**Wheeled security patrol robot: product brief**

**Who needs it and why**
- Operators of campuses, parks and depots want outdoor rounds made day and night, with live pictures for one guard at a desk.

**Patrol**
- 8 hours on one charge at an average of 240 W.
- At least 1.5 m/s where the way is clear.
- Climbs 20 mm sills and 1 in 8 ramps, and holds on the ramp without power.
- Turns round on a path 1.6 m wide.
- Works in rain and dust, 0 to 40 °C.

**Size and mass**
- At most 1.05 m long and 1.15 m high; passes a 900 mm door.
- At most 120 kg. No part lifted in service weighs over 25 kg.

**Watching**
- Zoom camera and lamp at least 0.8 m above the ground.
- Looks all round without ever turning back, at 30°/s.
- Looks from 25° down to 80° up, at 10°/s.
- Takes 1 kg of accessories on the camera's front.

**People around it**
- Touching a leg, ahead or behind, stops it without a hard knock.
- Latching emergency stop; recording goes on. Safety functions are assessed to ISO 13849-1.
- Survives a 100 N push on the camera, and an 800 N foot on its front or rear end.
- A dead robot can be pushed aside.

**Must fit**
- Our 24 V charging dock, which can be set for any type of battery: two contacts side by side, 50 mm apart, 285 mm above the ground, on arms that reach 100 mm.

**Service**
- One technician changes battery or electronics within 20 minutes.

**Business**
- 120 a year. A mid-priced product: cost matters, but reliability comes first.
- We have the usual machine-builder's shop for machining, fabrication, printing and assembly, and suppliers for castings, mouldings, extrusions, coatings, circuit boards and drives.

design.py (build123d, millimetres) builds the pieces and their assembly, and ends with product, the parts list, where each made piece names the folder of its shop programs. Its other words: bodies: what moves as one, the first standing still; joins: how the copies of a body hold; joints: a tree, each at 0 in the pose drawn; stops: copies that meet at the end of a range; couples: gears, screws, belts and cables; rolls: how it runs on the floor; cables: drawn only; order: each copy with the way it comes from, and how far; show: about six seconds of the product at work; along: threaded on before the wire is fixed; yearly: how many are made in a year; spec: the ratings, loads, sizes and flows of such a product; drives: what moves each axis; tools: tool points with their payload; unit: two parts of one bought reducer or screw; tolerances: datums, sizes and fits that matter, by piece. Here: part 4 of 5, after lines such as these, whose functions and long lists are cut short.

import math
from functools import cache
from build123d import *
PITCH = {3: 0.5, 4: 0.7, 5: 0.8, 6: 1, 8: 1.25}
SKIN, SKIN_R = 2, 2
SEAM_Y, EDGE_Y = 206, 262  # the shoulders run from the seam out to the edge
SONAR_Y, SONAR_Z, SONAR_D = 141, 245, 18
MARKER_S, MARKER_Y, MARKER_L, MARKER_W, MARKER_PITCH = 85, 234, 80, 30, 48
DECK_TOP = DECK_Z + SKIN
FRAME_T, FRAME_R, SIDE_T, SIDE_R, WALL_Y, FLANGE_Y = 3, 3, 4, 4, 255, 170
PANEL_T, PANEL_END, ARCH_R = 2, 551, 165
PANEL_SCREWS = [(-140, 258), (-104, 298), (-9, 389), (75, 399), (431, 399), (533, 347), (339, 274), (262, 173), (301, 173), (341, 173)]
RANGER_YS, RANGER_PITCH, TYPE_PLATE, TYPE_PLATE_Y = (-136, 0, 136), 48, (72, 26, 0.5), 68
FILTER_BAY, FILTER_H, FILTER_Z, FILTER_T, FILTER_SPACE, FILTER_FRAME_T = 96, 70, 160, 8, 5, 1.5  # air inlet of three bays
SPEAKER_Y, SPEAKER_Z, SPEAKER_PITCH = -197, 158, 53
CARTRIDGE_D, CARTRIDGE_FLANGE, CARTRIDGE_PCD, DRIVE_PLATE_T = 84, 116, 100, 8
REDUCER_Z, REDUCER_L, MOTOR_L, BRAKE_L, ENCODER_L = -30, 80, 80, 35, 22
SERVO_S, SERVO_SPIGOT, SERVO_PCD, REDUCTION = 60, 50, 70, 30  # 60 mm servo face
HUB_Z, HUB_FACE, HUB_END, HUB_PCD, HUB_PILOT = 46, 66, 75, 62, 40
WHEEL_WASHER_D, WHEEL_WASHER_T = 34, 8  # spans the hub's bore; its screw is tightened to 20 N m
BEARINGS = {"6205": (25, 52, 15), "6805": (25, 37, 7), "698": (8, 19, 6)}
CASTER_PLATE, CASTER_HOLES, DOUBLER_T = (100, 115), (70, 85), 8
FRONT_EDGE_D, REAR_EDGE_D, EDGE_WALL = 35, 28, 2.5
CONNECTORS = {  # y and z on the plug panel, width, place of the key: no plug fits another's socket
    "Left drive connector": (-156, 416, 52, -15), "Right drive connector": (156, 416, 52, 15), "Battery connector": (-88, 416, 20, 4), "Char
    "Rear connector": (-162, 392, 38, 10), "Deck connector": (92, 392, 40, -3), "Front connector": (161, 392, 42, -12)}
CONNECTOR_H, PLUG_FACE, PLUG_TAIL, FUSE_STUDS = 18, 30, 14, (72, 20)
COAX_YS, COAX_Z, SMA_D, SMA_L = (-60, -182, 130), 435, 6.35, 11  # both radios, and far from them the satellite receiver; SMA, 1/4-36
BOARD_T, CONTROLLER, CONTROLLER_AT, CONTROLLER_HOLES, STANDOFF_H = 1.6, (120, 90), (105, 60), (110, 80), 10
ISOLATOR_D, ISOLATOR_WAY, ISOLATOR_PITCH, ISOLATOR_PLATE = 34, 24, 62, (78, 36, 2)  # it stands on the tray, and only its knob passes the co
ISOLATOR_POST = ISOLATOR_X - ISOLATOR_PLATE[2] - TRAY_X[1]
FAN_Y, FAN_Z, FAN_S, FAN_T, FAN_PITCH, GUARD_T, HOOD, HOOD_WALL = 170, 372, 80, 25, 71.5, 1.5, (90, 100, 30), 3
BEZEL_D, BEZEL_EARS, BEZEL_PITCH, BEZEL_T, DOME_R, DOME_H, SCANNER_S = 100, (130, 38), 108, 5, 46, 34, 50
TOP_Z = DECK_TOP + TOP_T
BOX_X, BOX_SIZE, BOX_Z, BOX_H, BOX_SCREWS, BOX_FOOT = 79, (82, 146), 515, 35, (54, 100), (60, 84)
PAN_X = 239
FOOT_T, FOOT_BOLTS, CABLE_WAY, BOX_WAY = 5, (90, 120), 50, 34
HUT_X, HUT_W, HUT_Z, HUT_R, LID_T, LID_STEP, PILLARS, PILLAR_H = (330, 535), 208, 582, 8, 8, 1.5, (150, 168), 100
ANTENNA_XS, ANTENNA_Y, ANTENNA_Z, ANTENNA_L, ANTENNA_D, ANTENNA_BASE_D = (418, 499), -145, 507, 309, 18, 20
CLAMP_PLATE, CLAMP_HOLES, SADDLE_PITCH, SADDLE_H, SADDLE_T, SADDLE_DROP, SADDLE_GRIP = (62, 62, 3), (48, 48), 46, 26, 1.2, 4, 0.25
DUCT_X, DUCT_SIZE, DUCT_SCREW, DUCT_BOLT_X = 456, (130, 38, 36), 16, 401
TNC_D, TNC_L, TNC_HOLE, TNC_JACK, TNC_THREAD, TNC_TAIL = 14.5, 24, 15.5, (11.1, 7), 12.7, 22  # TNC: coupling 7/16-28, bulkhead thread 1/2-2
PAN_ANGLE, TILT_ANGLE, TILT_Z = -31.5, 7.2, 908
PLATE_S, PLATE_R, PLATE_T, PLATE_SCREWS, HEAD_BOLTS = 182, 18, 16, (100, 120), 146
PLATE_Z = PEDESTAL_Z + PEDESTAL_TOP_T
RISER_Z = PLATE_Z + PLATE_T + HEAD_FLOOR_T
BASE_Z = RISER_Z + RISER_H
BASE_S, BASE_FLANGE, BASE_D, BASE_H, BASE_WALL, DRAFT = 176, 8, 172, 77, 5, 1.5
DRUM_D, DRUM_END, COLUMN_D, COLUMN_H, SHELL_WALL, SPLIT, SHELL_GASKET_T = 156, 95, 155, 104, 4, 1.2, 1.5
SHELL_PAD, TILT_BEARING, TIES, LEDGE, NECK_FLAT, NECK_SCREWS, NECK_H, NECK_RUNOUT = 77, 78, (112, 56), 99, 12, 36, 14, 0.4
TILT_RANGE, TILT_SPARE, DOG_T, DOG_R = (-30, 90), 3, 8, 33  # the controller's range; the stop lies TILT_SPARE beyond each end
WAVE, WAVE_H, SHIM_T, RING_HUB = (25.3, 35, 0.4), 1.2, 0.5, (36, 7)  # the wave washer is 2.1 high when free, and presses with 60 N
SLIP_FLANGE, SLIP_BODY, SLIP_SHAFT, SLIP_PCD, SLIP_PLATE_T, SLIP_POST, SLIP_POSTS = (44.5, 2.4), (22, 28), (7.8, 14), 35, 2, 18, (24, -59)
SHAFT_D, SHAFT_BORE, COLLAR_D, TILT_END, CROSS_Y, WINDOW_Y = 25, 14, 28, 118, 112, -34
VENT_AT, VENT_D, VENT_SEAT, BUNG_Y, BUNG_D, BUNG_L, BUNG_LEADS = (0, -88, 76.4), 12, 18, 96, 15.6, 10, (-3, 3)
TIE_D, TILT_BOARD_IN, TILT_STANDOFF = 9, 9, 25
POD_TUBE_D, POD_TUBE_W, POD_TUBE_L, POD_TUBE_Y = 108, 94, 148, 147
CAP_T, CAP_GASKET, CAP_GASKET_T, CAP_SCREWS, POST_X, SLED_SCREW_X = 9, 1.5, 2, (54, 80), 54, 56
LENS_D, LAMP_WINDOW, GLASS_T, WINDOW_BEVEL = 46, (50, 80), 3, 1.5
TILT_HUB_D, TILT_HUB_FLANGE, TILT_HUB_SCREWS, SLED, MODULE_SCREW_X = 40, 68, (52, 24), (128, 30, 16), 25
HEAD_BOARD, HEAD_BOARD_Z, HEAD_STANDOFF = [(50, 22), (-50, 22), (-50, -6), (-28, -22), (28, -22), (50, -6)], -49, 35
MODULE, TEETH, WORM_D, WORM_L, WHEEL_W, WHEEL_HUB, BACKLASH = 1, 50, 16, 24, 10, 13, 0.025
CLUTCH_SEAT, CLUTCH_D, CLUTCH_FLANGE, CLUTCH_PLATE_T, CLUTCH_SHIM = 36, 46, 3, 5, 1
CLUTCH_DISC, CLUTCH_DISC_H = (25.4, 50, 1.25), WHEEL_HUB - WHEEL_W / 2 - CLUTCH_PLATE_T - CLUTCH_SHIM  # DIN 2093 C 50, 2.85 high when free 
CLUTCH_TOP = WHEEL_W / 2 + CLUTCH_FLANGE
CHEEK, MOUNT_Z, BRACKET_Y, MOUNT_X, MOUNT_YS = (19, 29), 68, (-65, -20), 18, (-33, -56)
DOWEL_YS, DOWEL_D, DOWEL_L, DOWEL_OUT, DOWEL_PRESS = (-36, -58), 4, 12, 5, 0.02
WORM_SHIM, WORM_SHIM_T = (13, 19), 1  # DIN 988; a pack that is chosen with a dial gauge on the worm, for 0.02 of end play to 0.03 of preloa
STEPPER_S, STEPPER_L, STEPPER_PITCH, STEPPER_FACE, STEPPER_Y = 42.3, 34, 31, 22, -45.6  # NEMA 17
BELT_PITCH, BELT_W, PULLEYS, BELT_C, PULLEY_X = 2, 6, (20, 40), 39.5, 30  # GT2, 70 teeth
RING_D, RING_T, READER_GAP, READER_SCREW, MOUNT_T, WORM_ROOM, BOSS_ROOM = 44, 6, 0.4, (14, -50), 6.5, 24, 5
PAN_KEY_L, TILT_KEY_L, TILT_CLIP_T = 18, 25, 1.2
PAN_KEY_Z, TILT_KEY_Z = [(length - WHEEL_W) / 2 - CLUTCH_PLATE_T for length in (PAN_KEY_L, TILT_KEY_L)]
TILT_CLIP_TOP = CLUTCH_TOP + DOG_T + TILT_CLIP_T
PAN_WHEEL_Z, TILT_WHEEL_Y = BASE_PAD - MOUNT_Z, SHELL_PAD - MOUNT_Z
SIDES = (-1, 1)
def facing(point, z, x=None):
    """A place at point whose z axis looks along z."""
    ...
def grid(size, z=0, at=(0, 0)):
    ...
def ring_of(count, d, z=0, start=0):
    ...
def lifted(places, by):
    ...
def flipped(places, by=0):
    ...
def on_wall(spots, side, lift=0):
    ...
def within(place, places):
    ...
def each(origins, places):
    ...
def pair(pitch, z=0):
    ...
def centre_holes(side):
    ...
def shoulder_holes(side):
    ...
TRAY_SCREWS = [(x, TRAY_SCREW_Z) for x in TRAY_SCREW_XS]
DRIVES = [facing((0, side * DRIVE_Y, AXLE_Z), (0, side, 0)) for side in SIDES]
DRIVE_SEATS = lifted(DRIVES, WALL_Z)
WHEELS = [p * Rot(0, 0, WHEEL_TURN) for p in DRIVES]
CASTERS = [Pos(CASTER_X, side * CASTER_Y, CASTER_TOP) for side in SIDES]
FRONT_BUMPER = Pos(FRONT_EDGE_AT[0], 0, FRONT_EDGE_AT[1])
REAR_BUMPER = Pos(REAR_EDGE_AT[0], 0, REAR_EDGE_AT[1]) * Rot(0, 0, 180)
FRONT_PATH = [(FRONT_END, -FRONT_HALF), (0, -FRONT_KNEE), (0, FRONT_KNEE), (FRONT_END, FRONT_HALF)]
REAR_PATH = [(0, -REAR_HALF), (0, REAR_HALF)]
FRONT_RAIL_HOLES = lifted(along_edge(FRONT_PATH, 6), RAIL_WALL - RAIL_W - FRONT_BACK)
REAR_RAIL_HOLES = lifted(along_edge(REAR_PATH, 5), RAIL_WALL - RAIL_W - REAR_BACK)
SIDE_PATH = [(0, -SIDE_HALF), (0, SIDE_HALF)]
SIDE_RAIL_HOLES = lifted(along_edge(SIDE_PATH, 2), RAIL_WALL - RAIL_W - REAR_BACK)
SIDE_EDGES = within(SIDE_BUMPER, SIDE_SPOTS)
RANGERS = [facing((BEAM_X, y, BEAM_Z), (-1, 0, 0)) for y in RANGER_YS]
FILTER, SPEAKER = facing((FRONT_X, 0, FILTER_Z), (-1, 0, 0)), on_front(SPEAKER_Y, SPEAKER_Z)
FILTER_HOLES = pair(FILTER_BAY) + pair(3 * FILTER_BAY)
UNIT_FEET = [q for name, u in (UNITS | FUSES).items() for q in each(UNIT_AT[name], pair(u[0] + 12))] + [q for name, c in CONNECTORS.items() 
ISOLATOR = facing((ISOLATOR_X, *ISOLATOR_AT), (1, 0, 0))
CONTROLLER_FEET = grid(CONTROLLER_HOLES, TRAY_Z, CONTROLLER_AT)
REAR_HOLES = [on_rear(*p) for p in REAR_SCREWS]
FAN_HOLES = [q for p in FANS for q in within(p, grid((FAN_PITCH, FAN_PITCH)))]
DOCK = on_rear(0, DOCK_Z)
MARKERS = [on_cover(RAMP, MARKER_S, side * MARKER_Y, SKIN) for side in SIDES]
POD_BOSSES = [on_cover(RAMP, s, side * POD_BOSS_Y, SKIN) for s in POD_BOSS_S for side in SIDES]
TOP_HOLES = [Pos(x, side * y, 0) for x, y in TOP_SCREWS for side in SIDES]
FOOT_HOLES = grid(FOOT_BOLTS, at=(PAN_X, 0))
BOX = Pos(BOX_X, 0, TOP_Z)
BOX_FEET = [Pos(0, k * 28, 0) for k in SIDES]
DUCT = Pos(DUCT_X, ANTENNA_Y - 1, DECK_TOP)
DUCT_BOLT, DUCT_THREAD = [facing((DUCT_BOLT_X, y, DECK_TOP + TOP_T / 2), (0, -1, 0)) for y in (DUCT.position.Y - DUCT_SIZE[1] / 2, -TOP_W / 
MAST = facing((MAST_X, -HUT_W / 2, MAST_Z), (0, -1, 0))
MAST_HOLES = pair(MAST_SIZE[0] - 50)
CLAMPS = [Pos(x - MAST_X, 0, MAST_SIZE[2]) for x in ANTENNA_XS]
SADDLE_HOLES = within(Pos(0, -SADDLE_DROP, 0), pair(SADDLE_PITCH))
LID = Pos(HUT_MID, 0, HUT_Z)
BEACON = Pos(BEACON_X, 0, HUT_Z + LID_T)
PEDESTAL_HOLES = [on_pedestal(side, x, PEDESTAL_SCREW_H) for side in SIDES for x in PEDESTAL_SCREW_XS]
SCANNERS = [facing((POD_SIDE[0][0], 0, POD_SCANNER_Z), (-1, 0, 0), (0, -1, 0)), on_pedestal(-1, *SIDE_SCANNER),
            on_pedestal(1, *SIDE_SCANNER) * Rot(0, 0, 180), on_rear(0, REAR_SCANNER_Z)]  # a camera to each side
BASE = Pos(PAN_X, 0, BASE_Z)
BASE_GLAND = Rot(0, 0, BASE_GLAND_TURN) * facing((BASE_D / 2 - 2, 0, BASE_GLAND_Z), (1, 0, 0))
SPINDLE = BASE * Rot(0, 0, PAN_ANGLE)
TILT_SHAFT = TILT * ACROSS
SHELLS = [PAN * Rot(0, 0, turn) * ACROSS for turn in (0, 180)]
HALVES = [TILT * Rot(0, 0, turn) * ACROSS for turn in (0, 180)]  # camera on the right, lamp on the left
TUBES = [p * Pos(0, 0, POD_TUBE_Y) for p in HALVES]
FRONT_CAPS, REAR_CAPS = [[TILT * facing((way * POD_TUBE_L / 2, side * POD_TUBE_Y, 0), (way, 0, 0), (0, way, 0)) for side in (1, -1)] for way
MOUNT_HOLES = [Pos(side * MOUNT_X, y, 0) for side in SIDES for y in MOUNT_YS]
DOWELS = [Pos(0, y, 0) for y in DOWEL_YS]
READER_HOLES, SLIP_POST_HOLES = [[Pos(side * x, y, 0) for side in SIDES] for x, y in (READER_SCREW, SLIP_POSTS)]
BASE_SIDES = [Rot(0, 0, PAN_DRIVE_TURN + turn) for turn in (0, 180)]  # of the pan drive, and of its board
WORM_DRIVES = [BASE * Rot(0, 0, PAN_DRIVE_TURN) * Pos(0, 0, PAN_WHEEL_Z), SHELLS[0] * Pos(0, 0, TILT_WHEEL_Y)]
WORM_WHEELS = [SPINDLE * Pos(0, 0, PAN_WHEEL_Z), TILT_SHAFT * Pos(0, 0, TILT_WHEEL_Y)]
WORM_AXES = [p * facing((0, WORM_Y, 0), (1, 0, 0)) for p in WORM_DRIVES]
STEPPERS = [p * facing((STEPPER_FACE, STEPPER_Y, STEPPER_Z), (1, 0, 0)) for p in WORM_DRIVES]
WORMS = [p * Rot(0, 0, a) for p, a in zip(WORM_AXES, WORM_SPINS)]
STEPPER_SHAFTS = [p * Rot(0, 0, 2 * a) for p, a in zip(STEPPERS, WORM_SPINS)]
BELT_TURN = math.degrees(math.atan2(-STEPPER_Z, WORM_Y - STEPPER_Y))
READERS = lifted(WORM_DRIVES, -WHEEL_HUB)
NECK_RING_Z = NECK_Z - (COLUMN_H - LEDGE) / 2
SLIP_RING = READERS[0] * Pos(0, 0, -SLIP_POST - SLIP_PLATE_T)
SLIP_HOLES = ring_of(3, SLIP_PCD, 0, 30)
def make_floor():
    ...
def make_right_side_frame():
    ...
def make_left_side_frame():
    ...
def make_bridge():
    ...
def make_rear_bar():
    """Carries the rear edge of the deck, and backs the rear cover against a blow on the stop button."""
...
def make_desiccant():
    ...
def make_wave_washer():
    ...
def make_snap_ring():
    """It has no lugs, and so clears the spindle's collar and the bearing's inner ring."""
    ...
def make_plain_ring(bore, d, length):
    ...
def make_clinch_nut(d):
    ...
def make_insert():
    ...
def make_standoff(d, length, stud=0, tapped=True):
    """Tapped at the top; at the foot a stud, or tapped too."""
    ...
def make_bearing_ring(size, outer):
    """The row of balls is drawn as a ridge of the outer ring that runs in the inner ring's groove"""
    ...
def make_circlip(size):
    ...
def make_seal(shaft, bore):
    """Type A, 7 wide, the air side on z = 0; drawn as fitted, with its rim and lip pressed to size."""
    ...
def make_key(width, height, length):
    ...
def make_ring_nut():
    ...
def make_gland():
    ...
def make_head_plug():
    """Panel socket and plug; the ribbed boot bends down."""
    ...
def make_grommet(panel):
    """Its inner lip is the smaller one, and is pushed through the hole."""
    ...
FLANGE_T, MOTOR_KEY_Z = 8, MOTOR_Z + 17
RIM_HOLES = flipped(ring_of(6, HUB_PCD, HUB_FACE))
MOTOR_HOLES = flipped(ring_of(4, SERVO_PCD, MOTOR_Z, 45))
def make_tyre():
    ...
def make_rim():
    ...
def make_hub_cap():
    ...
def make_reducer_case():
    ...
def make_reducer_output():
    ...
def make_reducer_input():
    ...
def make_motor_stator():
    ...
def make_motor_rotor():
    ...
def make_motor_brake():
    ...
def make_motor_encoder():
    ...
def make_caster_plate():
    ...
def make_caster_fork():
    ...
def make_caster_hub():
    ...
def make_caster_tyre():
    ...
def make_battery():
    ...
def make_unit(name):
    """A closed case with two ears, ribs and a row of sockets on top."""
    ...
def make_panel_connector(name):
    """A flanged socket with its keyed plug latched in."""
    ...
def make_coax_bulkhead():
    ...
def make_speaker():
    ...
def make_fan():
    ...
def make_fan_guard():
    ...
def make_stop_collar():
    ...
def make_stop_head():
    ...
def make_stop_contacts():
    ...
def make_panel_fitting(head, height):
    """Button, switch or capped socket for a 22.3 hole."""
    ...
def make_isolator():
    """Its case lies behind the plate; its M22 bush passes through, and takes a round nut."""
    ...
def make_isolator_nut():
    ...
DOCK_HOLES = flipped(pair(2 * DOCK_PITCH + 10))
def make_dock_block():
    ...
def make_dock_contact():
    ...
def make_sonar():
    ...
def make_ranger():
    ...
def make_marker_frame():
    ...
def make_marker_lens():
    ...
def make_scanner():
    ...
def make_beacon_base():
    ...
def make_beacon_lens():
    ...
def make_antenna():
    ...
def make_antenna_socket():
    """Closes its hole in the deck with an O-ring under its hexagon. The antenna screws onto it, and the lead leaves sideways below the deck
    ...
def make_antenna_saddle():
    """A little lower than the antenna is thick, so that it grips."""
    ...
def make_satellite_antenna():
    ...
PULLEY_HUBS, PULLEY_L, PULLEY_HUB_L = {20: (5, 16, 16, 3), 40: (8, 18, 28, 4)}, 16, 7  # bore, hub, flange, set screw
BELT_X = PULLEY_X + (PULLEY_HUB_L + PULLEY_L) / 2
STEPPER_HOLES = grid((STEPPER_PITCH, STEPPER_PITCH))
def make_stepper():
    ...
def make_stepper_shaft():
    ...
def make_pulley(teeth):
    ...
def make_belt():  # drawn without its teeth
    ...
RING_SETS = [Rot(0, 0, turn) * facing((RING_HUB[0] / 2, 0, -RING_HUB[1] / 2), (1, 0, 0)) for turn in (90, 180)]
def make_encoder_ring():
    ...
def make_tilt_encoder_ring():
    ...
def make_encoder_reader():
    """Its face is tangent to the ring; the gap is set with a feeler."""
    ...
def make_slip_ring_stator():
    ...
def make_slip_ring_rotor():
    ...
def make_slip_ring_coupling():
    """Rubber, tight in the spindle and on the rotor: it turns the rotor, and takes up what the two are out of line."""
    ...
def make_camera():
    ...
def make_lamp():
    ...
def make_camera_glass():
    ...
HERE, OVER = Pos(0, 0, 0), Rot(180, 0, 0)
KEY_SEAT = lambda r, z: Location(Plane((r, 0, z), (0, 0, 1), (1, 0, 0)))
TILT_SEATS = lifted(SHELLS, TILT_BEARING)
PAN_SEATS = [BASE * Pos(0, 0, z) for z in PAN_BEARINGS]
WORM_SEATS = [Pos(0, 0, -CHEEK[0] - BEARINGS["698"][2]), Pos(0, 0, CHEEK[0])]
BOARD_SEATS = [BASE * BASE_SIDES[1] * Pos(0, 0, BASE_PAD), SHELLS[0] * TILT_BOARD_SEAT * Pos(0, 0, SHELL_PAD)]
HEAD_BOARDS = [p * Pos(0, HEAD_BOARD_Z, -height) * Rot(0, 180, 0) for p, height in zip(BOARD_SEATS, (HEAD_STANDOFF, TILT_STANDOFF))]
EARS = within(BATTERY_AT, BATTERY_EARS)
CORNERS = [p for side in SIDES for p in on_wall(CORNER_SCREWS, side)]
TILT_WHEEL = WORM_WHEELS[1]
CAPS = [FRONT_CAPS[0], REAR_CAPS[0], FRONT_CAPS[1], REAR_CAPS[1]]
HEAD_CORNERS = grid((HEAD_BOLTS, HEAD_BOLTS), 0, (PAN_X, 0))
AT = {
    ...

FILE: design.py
    "Head plate": [Pos(PAN_X, 0, PLATE_Z)], "Head floor": [Pos(PAN_X, 0, PLATE_Z + PLATE_T)], "Head riser": [Pos(PAN_X, 0, RISER_Z)], "Head spacer": lifted(HEAD_CORNERS, RISER_Z), "Head base": [BASE],
    "Head plug": [BASE * BASE_GLAND], "Slip ring plate": [SLIP_RING], "Slip ring post": flipped(within(READERS[0], SLIP_POST_HOLES)), "Slip ring coupling": lifted([SPINDLE], SPINDLE_END),
    "Slip ring stator": [SLIP_RING], "Slip ring rotor": [SLIP_RING * Rot(0, 0, PAN_ANGLE)], "Pan spindle": [SPINDLE], "Ring nut": lifted([SPINDLE], NUT_Z - 7),
    "Head bearing inner": PAN_SEATS + TILT_SEATS, "Head bearing outer": PAN_SEATS + TILT_SEATS, "Pan circlip": lifted(PAN_SEATS[1:], BEARINGS["6805"][2]),
    "Pan inner spacer": lifted(PAN_SEATS[:1], BEARINGS["6805"][2]), "Pan outer spacer": lifted(PAN_SEATS[:1], BEARINGS["6805"][2]),
    "Pan wheel spacer": lifted(WORM_WHEELS[:1], CLUTCH_TOP), "Tilt stop": lifted([TILT_WHEEL], CLUTCH_TOP), "Tilt circlip": lifted([TILT_WHEEL], CLUTCH_TOP + DOG_T),
    "Tilt washer": lifted([TILT_WHEEL], TILT_CLIP_TOP + SHIM_T), "Tilt shim": [TILT_WHEEL * Pos(0, 0, TILT_CLIP_TOP + z) for z in (0, SHIM_T + WAVE_H)],
    "Tilt spacer": lifted([TILT_WHEEL], TILT_CLIP_TOP + WAVE_H + 2 * SHIM_T),
    "Clutch hub": WORM_WHEELS, "Clutch plate": WORM_WHEELS, "Clutch spring": lifted(WORM_WHEELS, CLUTCH_SHIM - WHEEL_HUB), "Clutch shim": lifted(WORM_WHEELS, -WHEEL_HUB),
    "Neck ring": lifted([SPINDLE], NECK_RING_Z), "Head vent": [SHELLS[0] * Pos(*VENT_AT)], "Camera bung": lifted(HALVES[:1], BUNG_Y), "Lamp bung": lifted(HALVES[1:], BUNG_Y),
    "Desiccant": lifted(REAR_CAPS, CAP_GASKET + CAP_T - 3),
    "Pan seal": flipped([BASE], BASE_H), "Tilt seal": flipped(SHELLS, DRUM_END),
    "Worm bracket": WORM_DRIVES, "Worm": WORMS, "Worm wheel": WORM_WHEELS, "Worm wheel key": [WORM_WHEELS[0] * KEY_SEAT(SHAFT_D / 2 - 3.5, PAN_KEY_Z)], "Tilt key": [TILT_WHEEL * KEY_SEAT(SHAFT_D / 2 - 3.5, TILT_KEY_Z)],
    "Bracket dowel": each(WORM_DRIVES, lifted(DOWELS, MOUNT_Z - DOWEL_OUT)), "Worm shim": each(WORM_AXES, lifted(WORM_SEATS[:1], -WORM_SHIM_T)),
    "Worm bearing inner": each(WORM_AXES, WORM_SEATS), "Worm bearing outer": each(WORM_AXES, WORM_SEATS), "Worm circlip": lifted(WORM_AXES, CHEEK[0] + BEARINGS["698"][2]),
    "Stepper": STEPPERS, "Stepper shaft": STEPPER_SHAFTS, "Motor pulley": lifted(STEPPER_SHAFTS, PULLEY_X - STEPPER_FACE), "Worm pulley": lifted(WORMS, PULLEY_X),
    "Belt": each(STEPPERS, [Pos(0, 0, BELT_X - STEPPER_FACE) * Rot(0, 0, BELT_TURN)]), "Encoder reader": READERS,
    "Encoder ring": lifted(WORM_WHEELS[:1], -WHEEL_HUB - RING_T), "Tilt encoder ring": lifted([TILT_WHEEL], -WHEEL_HUB - RING_T),
    "Head shell": SHELLS[:1], "Cover shell": SHELLS[1:], "Shell gasket": SHELLS[:1], "Shell tie": within(SHELLS[0], grid(TIES)), "Tilt shaft": [TILT_SHAFT], "Tilt hub": HALVES,
    "Head board": HEAD_BOARDS, "Head standoff": flipped(within(BOARD_SEATS[0], MOUNT_HOLES)), "Tilt standoff": flipped(within(BOARD_SEATS[1], MOUNT_HOLES)),
    "Camera housing": TUBES, "Housing post": each(TUBES, POSTS), "Sled": lifted(TUBES, POD_TUBE_W / 2 - 6), "Camera": TUBES[:1], "Lamp": [TUBES[1] * Rot(0, 0, 180)],
    "Cap gasket": CAPS, "Camera cap": lifted(CAPS[:1], CAP_GASKET), "Lamp cap": lifted(CAPS[2:3], CAP_GASKET), "Rear cap": lifted(REAR_CAPS, CAP_GASKET),
    "Camera glass": lifted(CAPS[:1], CAP_GASKET + CAP_T - 3 - GLASS_T), "Lamp window": lifted(CAPS[2:3], CAP_GASKET + CAP_T - 3 - GLASS_T)}

# Screws without a nylon-insert nut go in with thread-locker. It, and the sealant in the covers' seams, the grommets and under the head's hubs and screws, are left out
SCREWS = {
    "Rail screw": ("ISO7380 M4x6", within(FRONT_BUMPER, FRONT_RAIL_HOLES) + within(REAR_BUMPER, REAR_RAIL_HOLES) + each(SIDE_EDGES, SIDE_RAIL_HOLES)),
    "Filter screw": ("ISO7380 M3x10", lifted(within(FILTER, FILTER_HOLES), FILTER_SPACE + FILTER_FRAME_T)),
    "Speaker screw": ("ISO7380 M3x6", within(SPEAKER, grid((SPEAKER_PITCH, SPEAKER_PITCH), 2))),
    "Range sensor screw": ("ISO7380 M3x10", each(RANGERS, pair(RANGER_PITCH, 6))),
    "Cartridge screw": ("ISO4762 M6x20", each(DRIVE_SEATS, ring_of(6, CARTRIDGE_PCD, 10))),
    "Reducer screw": ("ISO4762 M5x16", each(DRIVES, flipped(ring_of(4, SERVO_PCD, REDUCER_Z - FLANGE_T)))),
    "Motor screw": ("ISO4762 M5x16", each(DRIVES, lifted(MOTOR_HOLES, FLANGE_T))),
    "Rim screw": ("ISO4762 M8x20", each(WHEELS, lifted(RIM_HOLES, 10))),
    "Hub screw": ("ISO4762 M8x20", lifted(WHEELS, HUB_END + WHEEL_WASHER_T)),
    "Caster screw": ("ISO4762 M8x12", each(CASTERS, flipped(grid(CASTER_HOLES, -5)))),
    "Battery screw": ("ISO4762 M8x12", EARS),
    "Unit screw": ("ISO7380 M4x6", lifted(UNIT_FEET, 2)),
    "Isolator screw": ("ISO7380 M6x10", within(ISOLATOR, pair(ISOLATOR_PITCH))),
    "Controller screw": ("ISO7380 M3x6", lifted(CONTROLLER_FEET, STANDOFF_H + BOARD_T)),
    "Tray screw": ("ISO7380 M5x8", [p for side in SIDES for p in on_wall(TRAY_SCREWS, side)]),
    "Panel screw": ("ISO7380 M4x6", [p for side in SIDES for p in on_wall(PANEL_SCREWS, side, PANEL_T)]),
    "Rear cover screw": ("ISO7380 M4x8", REAR_HOLES),
    "Corner screw": ("ISO7380 M3x5", lifted(CORNERS, EDGE_Y + SKIN - WALL_Y)),
    "Fan screw": ("TAPPING 4.2x38", flipped(FAN_HOLES, -SKIN - FAN_T - GUARD_T)),
    "Dock screw": ("ISO7380 M4x10", within(DOCK, lifted(DOCK_HOLES, SKIN))),
    "Shoulder screw": ("ISO7380 M4x8", lifted(shoulder_holes(-1) + shoulder_holes(1), SKIN)),
    "Cover screw": ("ISO7380 M4x8", lifted(centre_holes(-1) + centre_holes(1), SKIN)),
    "Marker screw": ("ISO7380 M3x6", each(MARKERS, flipped(pair(MARKER_PITCH), -SKIN))),
    "Pod screw": ("TAPPING 3.5x13", flipped(POD_BOSSES, -SKIN)),
    "Duct screw": ("TAPPING 3.5x13", flipped(within(DUCT, pair(2 * DUCT_SCREW)), -SKIN)),
    "Duct bolt": ("ISO4762 M4x50", [DUCT_BOLT]),
    "Bezel screw": ("ISO7380 M3x8", each(SCANNERS, pair(BEZEL_PITCH, BEZEL_T - 1.5))),
    "Top plate screw": ("ISO7380 M5x16", lifted(TOP_HOLES, TOP_Z)),
    "Foot screw": ("ISO4762 M6x25", lifted(FOOT_HOLES, TOP_Z + FOOT_T)),
    "Pedestal screw": ("ISO7380 M5x8", PEDESTAL_HOLES),
    "Box foot screw": ("ISO4762 M4x40", within(BOX, lifted(BOX_FEET, BOX_Z - TOP_Z - 2))),
    "Box screw": ("TAPPING 3.5x32", within(BOX, grid(BOX_SCREWS, BOX_Z - TOP_Z + BOX_H - 3))),
    "Bracket screw": ("ISO4762 M5x10", within(MAST, flipped(MAST_HOLES, -SKIN))),
    "Clamp plate screw": ("ISO7380 M4x10", each(within(MAST, CLAMPS), grid(CLAMP_HOLES, CLAMP_PLATE[2]))),
    "Saddle screw": ("ISO7380 M4x10", each(within(MAST, CLAMPS), lifted(SADDLE_HOLES, CLAMP_PLATE[2] + SADDLE_T))),
    "Beacon screw": ("ISO7380 M4x16", within(BEACON, flipped(pair(36), -LID_T - LID_STEP))),
    "Lid screw": ("ISO7380 M4x20", within(LID, grid(PILLARS, LID_T))),
    "Head plate screw": ("ISO4762 M6x16", grid(PLATE_SCREWS, PLATE_Z + PLATE_T - 7, (PAN_X, 0))),
    "Slip ring screw": ("ISO7380 M3x5", flipped(within(SLIP_RING, SLIP_HOLES), -SLIP_FLANGE[1])),
    "Post screw": ("ISO7380 M3x8", flipped(within(SLIP_RING, SLIP_POST_HOLES))),
    "Head bolt": ("ISO4762 M8x55", lifted(HEAD_CORNERS, BASE_Z + BASE_FLANGE)),
    "Stepper screw": ("ISO4762 M3x10", each(STEPPERS, lifted(STEPPER_HOLES, CHEEK[1] - STEPPER_FACE))),
    "Motor pulley screw": ("ISO4026 M3x5", each(AT["Motor pulley"], [facing((7, 0, PULLEY_HUB_L / 2), (1, 0, 0))])),
    "Worm pulley screw": ("ISO4026 M4x5", each(AT["Worm pulley"], [facing((WORM_FLAT[2] + 5, 0, PULLEY_HUB_L / 2), (1, 0, 0))])),
    "Reader screw": ("ISO4762 M3x10", each(READERS, flipped(READER_HOLES, -RING_T))),
    "Stop set screw": ("ISO4026 M3x6", each(AT["Tilt stop"], lifted([DOG_SET], SHAFT_D / 2 + 6 - DOG_HUB))),
    "Ring screw": ("ISO4026 M4x5", each(AT["Tilt encoder ring"], lifted(RING_SETS, (SHAFT_D - RING_HUB[0]) / 2 + 5))),
    "Base screw": ("ISO7380 M4x12", within(BASE * BASE_SIDES[1], lifted(MOUNT_HOLES, BASE_H - 2.5))),
    "Pan bracket screw": ("ISO7380 M4x12", within(WORM_DRIVES[0], lifted(MOUNT_HOLES, BASE_H - 2.5 - PAN_WHEEL_Z))),
    "Shell screw": ("ISO4762 M4x20", within(SHELLS[0], lifted(MOUNT_HOLES, DRUM_END - 5))),
    "Tie screw": ("ISO4762 M4x20", each(SHELLS, grid(TIES, DRUM_END - 5))),
    "Neck screw": ("ISO4762 M5x30", within(SPINDLE, lifted(NECK_HOLES, -5.5))),
    "Head board screw": ("ISO7380 M4x8", each(HEAD_BOARDS, lifted(HEAD_BOARD_HOLES, BOARD_T))),
    "Tilt hub screw": ("ISO10642 M4x10", each(HALVES, flipped(grid(TILT_HUB_SCREWS, TUBE_IN - 4)))),
    "Cross screw": ("ISO4762 M5x12", each(HALVES, CROSS_HOLES)),
    "Module screw": ("ISO4762 M4x16", each(AT["Sled"], pair(2 * MODULE_SCREW_X, -5))),
    "Sled screw": ("ISO10642 M4x12", each(TUBES, pair(2 * SLED_SCREW_X, POD_TUBE_W / 2))),
    "Cap screw": ("ISO4762 M3x14", each(CAPS, grid(CAP_SCREWS, CAP_GASKET + CAP_T - 3.2)))}
AT |= {name: places for name, (_, places) in SCREWS.items()}


def placed(name, piece):
    return [place * piece for place in AT[name]]


if __name__ == "__main__":
    assembly = Compound(children=[
        *placed("Floor", make_floor()),  # Floor
        *placed("Left side frame", make_left_side_frame()),  # Left side frame
        *placed("Right side frame", make_right_side_frame()),  # Right side frame
        *placed("Bridge", make_bridge()),  # Bridge
        *placed("Rear bar", make_rear_bar()),  # Rear bar
        *placed("Front beam", make_front_beam()),  # Front beam
        *placed("Rear frame", make_rear_frame()),  # Rear frame
        *placed("Rear gasket", make_rear_gasket()),  # Rear gasket
        *placed("Type plate", make_type_plate()),  # Type plate
        *placed("Drive plate", make_drive_plate()),  # Drive plate
        *placed("Caster doubler", make_caster_doubler()),  # Caster doubler
        *placed("Battery tray", make_battery_tray()),  # Battery tray
        *placed("Battery stop", make_battery_stop()),  # Battery stop
        *placed("Battery lug", make_battery_lug()),  # Battery lug
        *placed("Battery", make_battery()),  # Battery
        *placed("Electronics tray", make_electronics_tray()),  # Electronics tray
        *placed("Tray runner", make_tray_runner()),  # Tray runner
        *placed("Tray catch", make_shoulder_screw()),  # Tray catch
        *placed("Thumb screw", make_thumb_screw()),  # Thumb screw
        *placed("Left drive connector", make_panel_connector("Left drive connector")),  # Left drive connector
        *placed("Right drive connector", make_panel_connector("Right drive connector")),  # Right drive connector
        *placed("Battery connector", make_panel_connector("Battery connector")),  # Battery connector
        *placed("Charge connector", make_panel_connector("Charge connector")),  # Charge connector
        *placed("Rear connector", make_panel_connector("Rear connector")),  # Rear connector
        *placed("Deck connector", make_panel_connector("Deck connector")),  # Deck connector
        *placed("Front connector", make_panel_connector("Front connector")),  # Front connector
        *placed("Coax bulkhead", make_coax_bulkhead()),  # Coax bulkhead
        *placed("Coax nut", make_nut(SMA_D, 8, 2)),  # Coax nut
        *placed("Isolator post", make_standoff(6, ISOLATOR_POST, 8)),  # Isolator post
        *placed("Isolator plate", make_isolator_plate()),  # Isolator plate
        *placed("Isolator gasket", make_isolator_gasket()),  # Isolator gasket

        *placed("Filter", make_filter()),  # Filter
        *placed("Filter spacer", make_plain_ring(3.2, 6, FILTER_SPACE)),  # Filter spacer
        *placed("Filter frame", make_filter_frame()),  # Filter frame
        *placed("Speaker", make_speaker()),  # Speaker
        *placed("Grommet", make_grommet(FRAME_T)),  # Grommet
        *placed("Range sensor", make_ranger()),  # Range sensor
        *placed("Side panel", make_side_panel()),  # Side panel
        *placed("Left fender", make_left_fender()),  # Left fender
        *placed("Right fender", make_right_fender()),  # Right fender
        *placed("Centre cover", make_centre_cover()),  # Centre cover
        *placed("Left shoulder", make_left_shoulder()),  # Left shoulder
        *placed("Right shoulder", make_right_shoulder()),  # Right shoulder
        *placed("Shoulder trim", make_shoulder_trim()),  # Shoulder trim
        *placed("Rear cover", make_rear_cover()),  # Rear cover
        *placed("Corner standoff", make_standoff(3, EDGE_Y - WALL_Y, 4)),  # Corner standoff
        *placed("Nose pod", make_nose_pod()),  # Nose pod
        *placed("Scanner", make_scanner()),  # Scanner
        *placed("Scanner bezel", make_scanner_bezel()),  # Scanner bezel
        *placed("Bezel insert", make_insert()),  # Bezel insert
        *placed("Bezel nut", make_clinch_nut(3)),  # Bezel nut
        *placed("Ultrasonic sensor", make_sonar()),  # Ultrasonic sensor
        *placed("Sensor nut", make_nut(SONAR_D, 24, 4)),  # Sensor nut
        *placed("Marker lamp", make_marker_frame()),  # Marker lamp
        *placed("Marker lens", make_marker_lens()),  # Marker lens
        *placed("Deck nut", make_clinch_nut(5)),  # Deck nut
        *placed("Bridge nut", make_clinch_nut(6)),  # Bridge nut
        *placed("Top plate", make_top_plate()),  # Top plate
        *placed("Left pedestal", make_left_pedestal()),  # Left pedestal
        *placed("Right pedestal", make_right_pedestal()),  # Right pedestal
        *placed("Pedestal top", make_pedestal_top()),  # Pedestal top
        *placed("Pedestal foot", make_pedestal_foot()),  # Pedestal foot
        *placed("Pedestal grommet", make_grommet(SKIN)),  # Pedestal grommet
        *placed("Left rear housing", make_left_rear_housing()),  # Left rear housing
        *placed("Right rear housing", make_right_rear_housing()),  # Right rear housing
        *placed("Rear lid", make_rear_lid()),  # Rear lid
        *placed("Lid pillar", make_standoff(4, PILLAR_H, 8)),  # Lid pillar
        *placed("Beacon", make_beacon_base()),  # Beacon
        *placed("Beacon lens", make_beacon_lens()),  # Beacon lens
        *placed("Cable gland", make_gland()),  # Cable gland
        *placed("Antenna socket", make_antenna_socket()),  # Antenna socket
        *placed("Antenna nut", make_nut(TNC_THREAD, 16, 3)),  # Antenna nut
        *placed("Antenna washer", make_plain_ring(TNC_D, ANTENNA_BASE_D, 1.5)),  # Antenna washer
        *placed("Antenna bracket", make_antenna_bracket()),  # Antenna bracket
        *placed("Clamp plate", make_clamp_plate()),  # Clamp plate
        *placed("Antenna saddle", make_antenna_saddle()),  # Antenna saddle
        *placed("Antenna", make_antenna()),  # Antenna
        *placed("Cable duct", make_cable_duct()),  # Cable duct
        *placed("Deck box foot", make_deck_box_foot()),  # Deck box foot
        *placed("Deck box", make_deck_box()),  # Deck box
        *placed("Satellite antenna", make_satellite_antenna()),  # Satellite antenna
        *placed("Stop button", make_stop_collar()),  # Stop button
        *placed("Stop button head", make_stop_head()),  # Stop button head
        *placed("Stop button contacts", make_stop_contacts()),  # Stop button contacts
        *placed("Reset button", make_panel_fitting(28, 8)),  # Reset button
        *placed("Isolator", make_isolator()),  # Isolator
        *placed("Isolator nut", make_isolator_nut()),  # Isolator nut
        *placed("Charge socket", make_panel_fitting(30, 14)),  # Charge socket
        *placed("Release switch", make_panel_fitting(30, 9)),  # Release switch
        *placed("Panel nut", make_nut(22, 26, 6)),  # Panel nut
        *placed("Fan", make_fan()),  # Fan
        *placed("Fan guard", make_fan_guard()),  # Fan guard
        *placed("Fan hood", make_fan_hood()),  # Fan hood
        *placed("Dock block", make_dock_block()),  # Dock block
        *placed("Dock contact", make_dock_contact()),  # Dock contact
        *placed("Servo driver", make_unit("Servo driver")),  # Servo driver
        *placed("Contactor", make_unit("Contactor")),  # Contactor
        *placed("Drive fuses", make_unit("Drive fuses")),  # Drive fuses
        *placed("Branch fuses", make_unit("Branch fuses")),  # Branch fuses
        *placed("Fuse block", make_unit("Fuse block")),  # Fuse block
        *placed("Inertial unit", make_unit("Inertial unit")),  # Inertial unit
        *placed("Safety relay", make_unit("Safety relay")),  # Safety relay
        *placed("Converter 12 V", make_unit("Converter 12 V")),  # Converter 12 V
        *placed("Converter 24 V", make_unit("Converter 24 V")),  # Converter 24 V
        *placed("Computer", make_unit("Computer")),  # Computer
        *placed("Network switch", make_unit("Network switch")),  # Network switch
        *placed("Router", make_unit("Router")),  # Router
        *placed("Main fuse", make_unit("Main fuse")),  # Main fuse
        *placed("Charge diode", make_unit("Charge diode")),  # Charge diode
        *placed("Release battery", make_unit("Release battery")),  # Release battery
        *placed("Controller board", make_controller_board()),  # Controller board
        *placed("Controller standoff", make_standoff(3, STANDOFF_H, 5)),  # Controller standoff
        *placed("Front bumper", make_front_bumper()),  # Front bumper
        *placed("Rear bumper", make_rear_bumper()),  # Rear bumper
        *placed("Front rail", make_front_rail()),  # Front rail
        *placed("Rear rail", make_rear_rail()),  # Rear rail
        *placed("Front edge", make_safety_edge(FRONT_PATH, FRONT_EDGE_D)),  # Front edge
        *placed("Rear edge", make_safety_edge(REAR_PATH, REAR_EDGE_D)),  # Rear edge
        *placed("Front plug", make_edge_plug(FRONT_EDGE_D)),  # Front plug
        *placed("Rear plug", make_edge_plug(REAR_EDGE_D)),  # Rear plug
        *placed("Side bumper", make_side_bumper()),  # Side bumper
        *placed("Side rail", make_side_rail()),  # Side rail
        *placed("Side edge", make_safety_edge(SIDE_PATH, REAR_EDGE_D)),  # Side edge
        *placed("Side plug", make_edge_plug(REAR_EDGE_D)),  # Side plug
        *placed("Caster plate", make_caster_plate()),  # Caster plate
        *placed("Caster fork", make_caster_fork()),  # Caster fork
        *placed("Caster hub", make_caster_hub()),  # Caster hub
        *placed("Caster tyre", make_caster_tyre()),  # Caster tyre
        *placed("Wheel housing", make_wheel_housing()),  # Wheel housing
        *placed("Wheel shaft", make_wheel_shaft()),  # Wheel shaft
        *placed("Wheel hub", make_wheel_hub()),  # Wheel hub
        *placed("Wheel washer", make_wheel_washer()),  # Wheel washer
        *placed("Rim", make_rim()),  # Rim
        *placed("Tyre", make_tyre()),  # Tyre
        *placed("Hub cap", make_hub_cap()),  # Hub cap
        *placed("Wheel bearing inner", make_bearing_ring("6205", False)),  # Wheel bearing inner
        *placed("Wheel bearing outer", make_bearing_ring("6205", True)),  # Wheel bearing outer
        *placed("Wheel inner spacer", make_wheel_inner_spacer()),  # Wheel inner spacer
        *placed("Wheel outer spacer", make_wheel_outer_spacer()),  # Wheel outer spacer
        *placed("Wheel bore circlip", make_circlip(52)),  # Wheel bore circlip
        *placed("Wheel shaft circlip", make_circlip(25)),  # Wheel shaft circlip
        *placed("Wheel seal", make_seal(35, 52)),  # Wheel seal
        *placed("Stub key", make_key(6, 6, 25)),  # Stub key
        *placed("Hub key", make_key(8, 7, 20)),  # Hub key
        *placed("Motor key", make_key(5, 5, 20)),  # Motor key
        *placed("Reducer case", make_reducer_case()),  # Reducer case
        *placed("Reducer output", make_reducer_output()),  # Reducer output
        *placed("Reducer input", make_reducer_input()),  # Reducer input
        *placed("Motor stator", make_motor_stator()),  # Motor stator
        *placed("Motor rotor", make_motor_rotor()),  # Motor rotor
        *placed("Motor brake", make_motor_brake()),  # Motor brake
        *placed("Motor encoder", make_motor_encoder()),  # Motor encoder
        *placed("Head plate", make_head_plate()),  # Head plate
        *placed("Head floor", make_head_floor()),  # Head floor
        *placed("Head riser", make_head_riser()),  # Head riser
        *placed("Head spacer", make_head_spacer()),  # Head spacer
        *placed("Head base", make_head_base()),  # Head base
        *placed("Head plug", make_head_plug()),  # Head plug
        *placed("Slip ring plate", make_slip_ring_plate()),  # Slip ring plate
        *placed("Slip ring post", make_standoff(3, SLIP_POST, 6)),  # Slip ring post
        *placed("Slip ring coupling", make_slip_ring_coupling()),  # Slip ring coupling
        *placed("Slip ring stator", make_slip_ring_stator()),  # Slip ring stator
        *placed("Slip ring rotor", make_slip_ring_rotor()),  # Slip ring rotor
        *placed("Pan spindle", make_pan_spindle()),  # Pan spindle
        *placed("Ring nut", make_ring_nut()),  # Ring nut
        *placed("Head bearing inner", make_bearing_ring("6805", False)),  # Head bearing inner
        *placed("Head bearing outer", make_bearing_ring("6805", True)),  # Head bearing outer
        *placed("Pan circlip", make_snap_ring()),  # Pan circlip
        *placed("Pan inner spacer", make_pan_inner_spacer()),  # Pan inner spacer
        *placed("Pan outer spacer", make_pan_outer_spacer()),  # Pan outer spacer
        *placed("Pan wheel spacer", make_pan_wheel_spacer()),  # Pan wheel spacer
        *placed("Tilt stop", make_tilt_stop()),  # Tilt stop
        *placed("Tilt circlip", make_circlip(25)),  # Tilt circlip
        *placed("Tilt washer", make_wave_washer()),  # Tilt washer
        *placed("Tilt shim", make_plain_ring(25.1, 35, SHIM_T)),  # Tilt shim
        *placed("Tilt spacer", make_tilt_spacer()),  # Tilt spacer
        *placed("Pan seal", make_seal(COLLAR_D, 40)),  # Pan seal
        *placed("Tilt seal", make_seal(SHAFT_D, 40)),  # Tilt seal
        *placed("Worm bracket", make_worm_bracket()),  # Worm bracket
        *placed("Worm", make_worm()),  # Worm
        *placed("Worm wheel", make_worm_wheel()),  # Worm wheel
        *placed("Clutch hub", make_clutch_hub()),  # Clutch hub
        *placed("Clutch plate", make_clutch_plate()),  # Clutch plate
        *placed("Clutch spring", make_disc_spring(CLUTCH_DISC, CLUTCH_DISC_H)),  # Clutch spring
        *placed("Clutch shim", make_plain_ring(25.1, 35, CLUTCH_SHIM)),  # Clutch shim
        *placed("Worm wheel key", make_key(6, 6, PAN_KEY_L)),  # Worm wheel key
        *placed("Tilt key", make_key(6, 6, TILT_KEY_L)),  # Tilt key
        *placed("Bracket dowel", make_dowel()),  # Bracket dowel
        *placed("Worm shim", make_plain_ring(*WORM_SHIM, WORM_SHIM_T)),  # Worm shim
        *placed("Worm bearing inner", make_bearing_ring("698", False)),  # Worm bearing inner
        *placed("Worm bearing outer", make_bearing_ring("698", True)),  # Worm bearing outer
        *placed("Worm circlip", make_circlip(19)),  # Worm circlip
        *placed("Stepper", make_stepper()),  # Stepper
        *placed("Stepper shaft", make_stepper_shaft()),  # Stepper shaft
        *placed("Motor pulley", make_pulley(PULLEYS[0])),  # Motor pulley
        *placed("Worm pulley", make_pulley(PULLEYS[1])),  # Worm pulley
        *placed("Belt", make_belt()),  # Belt
        *placed("Encoder ring", make_encoder_ring()),  # Encoder ring
        *placed("Tilt encoder ring", make_tilt_encoder_ring()),  # Tilt encoder ring
        *placed("Encoder reader", make_encoder_reader()),  # Encoder reader
        *placed("Head shell", make_head_shell()),  # Head shell
        *placed("Cover shell", make_cover_shell()),  # Cover shell
        *placed("Neck ring", make_neck_ring()),  # Neck ring
        *placed("Head vent", make_vent()),  # Head vent
        *placed("Camera bung", make_bung(BUNG_LEADS)),  # Camera bung
        *placed("Lamp bung", make_bung([0])),  # Lamp bung
        *placed("Desiccant", make_desiccant()),  # Desiccant
        *placed("Shell gasket", make_shell_gasket()),  # Shell gasket
        *placed("Shell tie", make_shell_tie()),  # Shell tie
        *placed("Tilt shaft", make_tilt_shaft()),  # Tilt shaft
        *placed("Tilt hub", make_tilt_hub()),  # Tilt hub
        *placed("Head board", make_head_board()),  # Head board
        *placed("Head standoff", make_standoff(4, HEAD_STANDOFF)),  # Head standoff
        *placed("Tilt standoff", make_standoff(4, TILT_STANDOFF, 8)),  # Tilt standoff
        *placed("Camera housing", make_camera_housing()),  # Camera housing
        *placed("Housing post", make_standoff(4, 8, 4, False)),  # Housing post
        *placed("Sled", make_sled()),  # Sled
        *placed("Camera", make_camera()),  # Camera
        *placed("Lamp", make_lamp()),  # Lamp
        *placed("Cap gasket", make_cap_gasket()),  # Cap gasket
        *placed("Camera cap", make_camera_cap()),  # Camera cap
        *placed("Lamp cap", make_lamp_cap()),  # Lamp cap
        *placed("Rear cap", make_rear_cap()),  # Rear cap
        *placed("Camera glass", make_camera_glass()),  # Camera glass
        *placed("Lamp window", make_lamp_window()),  # Lamp window
        *placed("Rail screw", make_screw(SCREWS["Rail screw"][0])),  # Rail screw
        *placed("Filter screw", make_screw(SCREWS["Filter screw"][0])),  # Filter screw
        *placed("Speaker screw", make_screw(SCREWS["Speaker screw"][0])),  # Speaker screw
        *placed("Range sensor screw", make_screw(SCREWS["Range sensor screw"][0])),  # Range sensor screw
        *placed("Cartridge screw", make_screw(SCREWS["Cartridge screw"][0])),  # Cartridge screw
        *placed("Reducer screw", make_screw(SCREWS["Reducer screw"][0])),  # Reducer screw
        *placed("Motor screw", make_screw(SCREWS["Motor screw"][0])),  # Motor screw
        *placed("Rim screw", make_screw(SCREWS["Rim screw"][0])),  # Rim screw
        *placed("Hub screw", make_screw(SCREWS["Hub screw"][0])),  # Hub screw
        *placed("Caster screw", make_screw(SCREWS["Caster screw"][0])),  # Caster screw
        *placed("Battery screw", make_screw(SCREWS["Battery screw"][0])),  # Battery screw
        *placed("Unit screw", make_screw(SCREWS["Unit screw"][0])),  # Unit screw
        *placed("Isolator screw", make_screw(SCREWS["Isolator screw"][0])),  # Isolator screw
        *placed("Controller screw", make_screw(SCREWS["Controller screw"][0])),  # Controller screw
        *placed("Tray screw", make_screw(SCREWS["Tray screw"][0])),  # Tray screw
        *placed("Panel screw", make_screw(SCREWS["Panel screw"][0])),  # Panel screw
        *placed("Rear cover screw", make_screw(SCREWS["Rear cover screw"][0])),  # Rear cover screw
        *placed("Corner screw", make_screw(SCREWS["Corner screw"][0])),  # Corner screw
        *placed("Fan screw", make_screw(SCREWS["Fan screw"][0])),  # Fan screw
        *placed("Dock screw", make_screw(SCREWS["Dock screw"][0])),  # Dock screw
        *placed("Shoulder screw", make_screw(SCREWS["Shoulder screw"][0])),  # Shoulder screw
        *placed("Cover screw", make_screw(SCREWS["Cover screw"][0])),  # Cover screw
        *placed("Marker screw", make_screw(SCREWS["Marker screw"][0])),  # Marker screw
        *placed("Pod screw", make_screw(SCREWS["Pod screw"][0])),  # Pod screw
        *placed("Duct screw", make_screw(SCREWS["Duct screw"][0])),  # Duct screw
        *placed("Duct bolt", make_screw(SCREWS["Duct bolt"][0])),  # Duct bolt
        *placed("Bezel screw", make_screw(SCREWS["Bezel screw"][0])),  # Bezel screw
        *placed("Top plate screw", make_screw(SCREWS["Top plate screw"][0])),  # Top plate screw
        *placed("Foot screw", make_screw(SCREWS["Foot screw"][0])),  # Foot screw
        *placed("Pedestal screw", make_screw(SCREWS["Pedestal screw"][0])),  # Pedestal screw
        *placed("Box foot screw", make_screw(SCREWS["Box foot screw"][0])),  # Box foot screw
        *placed("Box screw", make_screw(SCREWS["Box screw"][0])),  # Box screw
        *placed("Bracket screw", make_screw(SCREWS["Bracket screw"][0])),  # Bracket screw
        *placed("Clamp plate screw", make_screw(SCREWS["Clamp plate screw"][0])),  # Clamp plate screw
        *placed("Saddle screw", make_screw(SCREWS["Saddle screw"][0])),  # Saddle screw
        *placed("Beacon screw", make_screw(SCREWS["Beacon screw"][0])),  # Beacon screw
        *placed("Lid screw", make_screw(SCREWS["Lid screw"][0])),  # Lid screw
        *placed("Head plate screw", make_screw(SCREWS["Head plate screw"][0])),  # Head plate screw
        *placed("Slip ring screw", make_screw(SCREWS["Slip ring screw"][0])),  # Slip ring screw
        *placed("Post screw", make_screw(SCREWS["Post screw"][0])),  # Post screw
        *placed("Head bolt", make_screw(SCREWS["Head bolt"][0])),  # Head bolt
        *placed("Stepper screw", make_screw(SCREWS["Stepper screw"][0])),  # Stepper screw
        *placed("Motor pulley screw", make_screw(SCREWS["Motor pulley screw"][0])),  # Motor pulley screw
        *placed("Worm pulley screw", make_screw(SCREWS["Worm pulley screw"][0])),  # Worm pulley screw
        *placed("Reader screw", make_screw(SCREWS["Reader screw"][0])),  # Reader screw
        *placed("Stop set screw", make_screw(SCREWS["Stop set screw"][0])),  # Stop set screw
        *placed("Ring screw", make_screw(SCREWS["Ring screw"][0])),  # Ring screw
        *placed("Base screw", make_screw(SCREWS["Base screw"][0])),  # Base screw
        *placed("Pan bracket screw", make_screw(SCREWS["Pan bracket screw"][0])),  # Pan bracket screw
        *placed("Shell screw", make_screw(SCREWS["Shell screw"][0])),  # Shell screw
        *placed("Tie screw", make_screw(SCREWS["Tie screw"][0])),  # Tie screw
        *placed("Neck screw", make_screw(SCREWS["Neck screw"][0])),  # Neck screw
        *placed("Head board screw", make_screw(SCREWS["Head board screw"][0])),  # Head board screw
        *placed("Tilt hub screw", make_screw(SCREWS["Tilt hub screw"][0])),  # Tilt hub screw
        *placed("Cross screw", make_screw(SCREWS["Cross screw"][0])),  # Cross screw
        *placed("Module screw", make_screw(SCREWS["Module screw"][0])),  # Module screw
        *placed("Sled screw", make_screw(SCREWS["Sled screw"][0])),  # Sled screw
        *placed("Cap screw", make_screw(SCREWS["Cap screw"][0])),  # Cap screw
    ])


# ================================================================ The product
def copies(*names):
    """A piece's name stands for all its copies."""
    return [c for n in names for c in ([f"{n}-{k + 1}" for k in range(len(AT[n]))] if n in AT else [n])]


def half(k, *names):
    """The first or the second half of each piece's copies."""
    return [c for n in names for c in copies(n)[k * len(AT[n]) // 2:(k + 1) * len(AT[n]) // 2]]


def spot(place, *point):
    return [round(v, 3) for v in (place * Pos(*point)).position]


def way(place, *direction):
    return [round(v, 6) + 0 for v in (place * Pos(*direction or (0, 0, 1))).position - place.position]


def threads(male, d, places, length, pitch=None):
    return [{"male": male, "d": d, "pitch": pitch or PITCH[d], "from": spot(p, 0, 0, 0), "to": spot(p, 0, 0, -length)} for p in places]


def made(material, finish, *names):
    return {n: {"folder": n.lower().replace(" ", "_"), "material": material, "finish": finish} for n in names}


def bought(name, material, finish, grams, *tapped, **more):
    return {"bought": name, "material": material, "finish": finish, "grams": grams, **({"threads": sum(tapped, [])} if tapped else {}), **more}


STEEL, SHEET, BAR, CAST = "mild steel S235", "aluminium 5052-H32", "aluminium 6061-T6", "aluminium A356"
BLACK, WHITE, BLUE, PALE = "black paint", "#eef3f6 paint", "#4a9ccc paint", "#d5e4e6 paint"
SERVO = "servo motor, 60 frame, 24 V 400 W 21 A, 1.27 N m, 3000 rpm, with 1.3 N m spring brake and 2500-line encoder"
REDUCER = "planetary reducer, 60 frame, 30:1, 40 N m rated, 80 N m peak, hollow keyed output 18"
CASTER = "swivel castor, top plate 115 x 100, 150 x 42 rubber, 135 kg"
WHEEL = "wheel, 8 inch alloy rim with six M8, tubeless tyre 320 x 94, 150 kg"
STEPPER = "hybrid stepper motor NEMA 17, 34 long, 1.3 A, 0.26 N m, with socket"
SLIP = "flanged capsule slip ring 22 mm, 12 ways 2 A, and Ethernet pairs"
FRONT_EDGE, REAR_EDGE, SIDE_EDGE = [f"pressure-sensitive safety edge, round EPDM profile {d} with foot, cut to length, with end caps and {ends}" for d, ends in (
    (FRONT_EDGE_D, "8.2 kohm end resistor"), (REAR_EDGE_D, "two leads"), (REAR_EDGE_D, "two leads, or on the robot's right one lead and 8.2 kohm end resistor"))]
STOP = "mushroom stop button for a 22 hole, head 40, latching, 3 NC"
MARKER, FLASHER, DOCKING = "LED marker lamp 80 x 30, 24 V 1 W", "LED beacon 60, red, 24 V 3 W", "charging contact block, two poles, 30 A"
UNIT_NAMES = {
    "Servo driver": ("servo driver 24 V, 25 A rated, 50 A peak, RS485, with brake output, safe torque off and safely limited speed", 380), "Contactor": ("DC contactor 100 A, coil 24 V 3 W", 300),
    "Fuse block": ("fuse block 150 A with minus bus, fuses 100, 30, 10 and 10 A", 200), "Inertial unit": ("inertial unit, 9 axes, 5 V, RS485", 40),
    "Safety relay": ("configurable safety relay 24 V: two-channel stop and key inputs, manual reset, two 8.2 kohm edge inputs, five tested sensor inputs, delayed outputs", 220), "Converter 12 V": ("DC converter 18-36 V to 12 V 10 A", 280),
    "Converter 24 V": ("DC converter 18-36 V to 24 V 6 A", 280), "Computer": ("fanless computer 12 V 45 W with RTK satellite receiver and audio amplifier", 1100),
    "Network switch": ("Ethernet switch, 8 ports, 12 V 4 W, with passive power on four", 200), "Router": ("4G and WLAN router 12 V 6 W", 260), "Main fuse": ("bolt-in fuse 125 A in a covered, touch-proof holder", 70),
    "Drive fuses": ("covered two-way fuse holder with a common stud and two bolt-in fuses 40 A", 90),
    "Branch fuses": ("covered three-way fuse holder with a common input and quick 5 x 20 fuses 1, 2 and 2 A", 50),
    "Charge diode": ("ideal diode module 60 V 40 A", 60), "Release battery": ("NiMH backup battery 24 V 0.8 Ah, with trickle charger and 3 A fuse", 330)}
DRIVE_POLES = "4 x 50 A for U, V, W and frame, and 17 screened signal poles for brake and encoder"
POLES = {"Left drive connector": f"{DRIVE_POLES}, key A", "Right drive connector": f"{DRIVE_POLES}, key B", "Battery connector": "9 poles 5 A", "Charge connector": "4 x 40 A and a pilot",
         "Rear connector": "40 poles 3 A, screened", "Deck connector": "42 poles 3 A, screened", "Front connector": "44 poles 3 A, screened"}
SMA_PITCH, TNC_PITCH = round(25.4 / 36, 3), round(25.4 / 28, 3)
NUT_THREAD = lambda d, height, pitch: threads(False, d, [Pos(0, 0, height)], height, pitch)
PANEL_THREAD = threads(True, 22, [Pos(0, 0, -0.5)], 12.5, 1.5)
TOP_THREAD = lambda d, length: threads(False, d, [Pos(0, 0, length)], min(12, length - 3))
SET_THREAD = lambda n: threads(False, PULLEY_HUBS[n][3], [facing((PULLEY_HUBS[n][1] / 2, 0, PULLEY_HUB_L / 2), (1, 0, 0))], (PULLEY_HUBS[n][1] - PULLEY_HUBS[n][0]) / 2)

PIECES = {
    **made(STEEL, BLACK, "Floor", "Left side frame", "Right side frame", "Bridge", "Rear bar", "Front beam", "Drive plate", "Caster doubler", "Battery tray", "Filter frame", "Front bumper", "Rear bumper", "Side bumper",
           "Rear frame", "Battery stop", "Battery lug"),
    **made(STEEL, "zinc steel", "Tray runner", "Wheel washer", "Tilt stop"), **made("aluminium 6063-T6", "aluminium", "Front rail", "Rear rail", "Side rail"),
    **made(SHEET, WHITE, "Centre cover", "Left shoulder", "Right shoulder", "Shoulder trim", "Rear cover", "Top plate", "Left pedestal", "Right pedestal", "Pedestal top"),
    **made(SHEET, BLUE, "Left rear housing", "Right rear housing"), **made(SHEET, "aluminium", "Electronics tray", "Pedestal foot"),
    **made(SHEET, BLACK, "Side panel", "Left fender", "Right fender", "Head floor"),
    **made(BAR, WHITE, "Rear lid", "Head plate"), **made(BAR, BLACK, "Antenna bracket", "Head riser", "Wheel housing"),
    **made(BAR, PALE, "Camera cap", "Lamp cap", "Rear cap"), **made("aluminium 6063-T6", PALE, "Camera housing"), **made(CAST, PALE, "Head base", "Head shell", "Cover shell"),
    **made(BAR, "aluminium", "Head spacer", "Worm bracket", "Shell tie", "Tilt hub", "Sled", "Pan inner spacer", "Pan outer spacer", "Pan wheel spacer", "Tilt spacer"),
    **made("steel C45", "blackened steel", "Wheel shaft", "Clutch hub", "Clutch plate"), **made("steel C45", "zinc steel", "Wheel hub"),
    **made("free-cutting steel 11SMnPb30", "blackened steel", "Wheel inner spacer", "Wheel outer spacer"),
    **made("stainless steel 303", "stainless steel", "Pan spindle", "Tilt shaft"), **made("stainless steel 304", "stainless steel", "Clamp plate", "Type plate", "Slip ring plate", "Isolator plate"),
    **made("acrylic", "clear", "Lamp window"),
    **made("ASA", BLUE, "Nose pod"), **made("ASA", WHITE, "Cable duct", "Deck box foot", "Deck box", "Fan hood"), **made("resin", WHITE, "Scanner bezel"),
    **made("rubber EPDM", "black rubber", "Shell gasket", "Cap gasket"), **made("foam", "black foam", "Filter", "Rear gasket", "Isolator gasket"),
    **made("FR4", "green", "Controller board", "Head board"),
    **{name: {"bought": size, "finish": "stainless steel"} for name, (size, _) in SCREWS.items()},
    **{name: bought(text, "aluminium", "dark grey paint", grams) for name, (text, grams) in UNIT_NAMES.items()},
    **{f"{where} bearing {ring}": {"bought": f"BEARING {size}"} for where, size in (("Wheel", 6205), ("Head", 6805), ("Worm", 698)) for ring in ("inner", "outer")},
    "Bezel insert": {"bought": "INSERT M3x4"}, "Bezel nut": {"bought": "CLINCH M3"}, "Deck nut": {"bought": "CLINCH M5"}, "Bridge nut": {"bought": "CLINCH M6"},
    "Bracket dowel": {"bought": "ISO2338 4x12"}, "Neck ring": {"bought": "ORING 25x2"},
    **{name: bought(f"keyed, latching panel connector with plug, {poles}", "pa6", "black plastic", round(1.2 * CONNECTORS[name][2])) for name, poles in POLES.items()},
    "Coax bulkhead": bought("SMA bulkhead adapter, jack to jack, 50 ohm", "brass", "gold", 5, threads(True, SMA_D, [HERE], PLUG_TAIL, SMA_PITCH)),
    "Coax nut": bought("SMA panel nut 1/4-36", "brass", "gold", 0.4, NUT_THREAD(SMA_D, 2, SMA_PITCH)),
    "Antenna socket": bought("sealed TNC bulkhead jack with O-ring, IP67, 50 ohm, lead at a right angle", "brass", "nickel", 25, threads(True, TNC_THREAD, [HERE], 10, TNC_PITCH),
                             threads(True, TNC_JACK[0], [Pos(0, 0, ANTENNA_Z - DECK_TOP - TNC_L + TNC_JACK[1])], TNC_JACK[1] + 2, TNC_PITCH)),
    "Antenna nut": bought("TNC panel nut 1/2-28", "brass", "nickel", 2.4, NUT_THREAD(TNC_THREAD, 3, TNC_PITCH)),
    "Antenna washer": bought("closed-cell EPDM foam washer 14.5 x 20 x 1.5", "foam", "black foam", 0.1),
    "Isolator post": bought("hexagon standoff M6 x 120, male-female, steel", "steel", "zinc steel", 80, TOP_THREAD(6, ISOLATOR_POST), threads(True, 6, [HERE], 8)),
    "Tilt standoff": bought("hexagon standoff M4 x 25, male-female, brass", "brass", "brass", 8, TOP_THREAD(4, TILT_STANDOFF), threads(True, 4, [HERE], 8)),
    "Head vent": bought("screw-in membrane vent M12 x 1 with O-ring, IP67", "pa6", "grey plastic", 2, threads(True, VENT_D, [HERE], 6, 1)),
    "Camera bung": bought("slit, ribbed cable sealing insert for a 14 bore, two 4 mm leads, EPDM", "rubber", "black rubber", 1.6),
    "Lamp bung": bought("slit, ribbed cable sealing insert for a 14 bore, one 4 mm lead, EPDM", "rubber", "black rubber", 1.8),
    "Desiccant": bought("silica gel sachet 10 g, self-adhesive", "silica gel", "white plastic", 11),
    "Worm": bought("ground worm shaft, module 1, one start, right hand, pitch diameter 16, flanks 52 HRC, journals 8", "alloy steel 42CrMo4", "ground steel", 60),
    "Worm wheel": bought("throated worm wheel, module 1, 50 teeth, right hand, 10 wide, bore 36 H7", "phosphor bronze", "bronze", 90),
    "Clutch spring": bought("disc spring DIN 2093 C 50 x 25.4 x 1.25", "spring steel", "blackened spring steel", 14, flexible=True),
    "Clutch shim": bought("shim ring 25 x 35 x 1, steel, DIN 988", "steel", "bright steel", 3.7),
    "Tray catch": bought("shoulder screw 8 x 5, M6", "steel", "blackened steel", 9, threads(True, 6, [HERE], 8)),
    "Thumb screw": bought("knurled thumb screw DIN 653 M6 x 10", "stainless steel 303", "stainless steel", 20, threads(True, 6, [HERE], 10)),
    "Worm shim": bought("shim ring 13 x 19 x 1, steel, DIN 988", "steel", "bright steel", 1.2),
    "Tilt washer": bought("wave spring washer 25 x 35 x 0.4, for a 25 mm shaft, 60 N", "spring steel", "blackened spring steel", 1.5, flexible=True),
    "Filter spacer": bought("aluminium round spacer M3 x 5, plain, outside 6", "aluminium", "aluminium", 0.3), "Tilt shim": bought("shim ring 25 x 35 x 0.5, steel, DIN 988", "steel", "bright steel", 1.8),
    "Cable gland": {"bought": "GLAND M16", "finish": "black plastic"},
    "Head plug": bought("sealed panel socket M16 x 1.5, 5 poles 5 A, with its plug and bent boot", "pa6", "black plastic", 35, threads(True, 16, [HERE], 8, 1.5)),
    "Battery": bought("slide-in lithium iron phosphate battery 25.6 V 80 Ah, 100 A, 160 A peak, with protection board, thermistor, RS485 gauge and plug", "steel", "dark grey paint", 21000),
    "Speaker": bought("weatherproof speaker, 66 square, 4 ohm 5 W", "steel", "black paint", 150),
    "Grommet": bought("rubber grommet for a 20 mm hole, 20 x 15, 3 mm panel", "rubber", "black rubber", 2, flexible=True),
    "Pedestal grommet": bought("rubber grommet for a 20 mm hole, 20 x 15, 2 mm panel", "rubber", "white rubber", 2, flexible=True),
    "Range sensor": bought("infrared range sensor 62 x 18, 5 V", "abs", "black plastic", 12),
    "Scanner": bought("colour and depth camera with domed window, 120 degrees wide, 12 V 5 W, Ethernet, with a zone output that is on while clear", "pc", "#15151c plastic", 260),
    "Ultrasonic sensor": bought("ultrasonic sensor M18, 24 V, beam 80 x 35 degrees, 2.5 m, with analogue output, test input and a PNP output that is on while clear", "brass", "chrome", 45, threads(True, SONAR_D, [HERE], 30, 1)),
    "Sensor nut": bought("sensor nut M18 x 1", "brass", "nickel", 8, NUT_THREAD(SONAR_D, 4, 1)),
    "Marker lamp": bought(MARKER, "abs", "#3a3c44 plastic", 20, threads(False, 3, flipped(pair(MARKER_PITCH)), 5)), "Marker lens": bought(MARKER, "pc", "#8a8468 plastic", 3),
    "Beacon": bought(FLASHER, "abs", "#4a1018 plastic", 50, threads(False, 4, flipped(pair(36)), 8)), "Beacon lens": bought(FLASHER, "pc", "#d3121c plastic", 30),
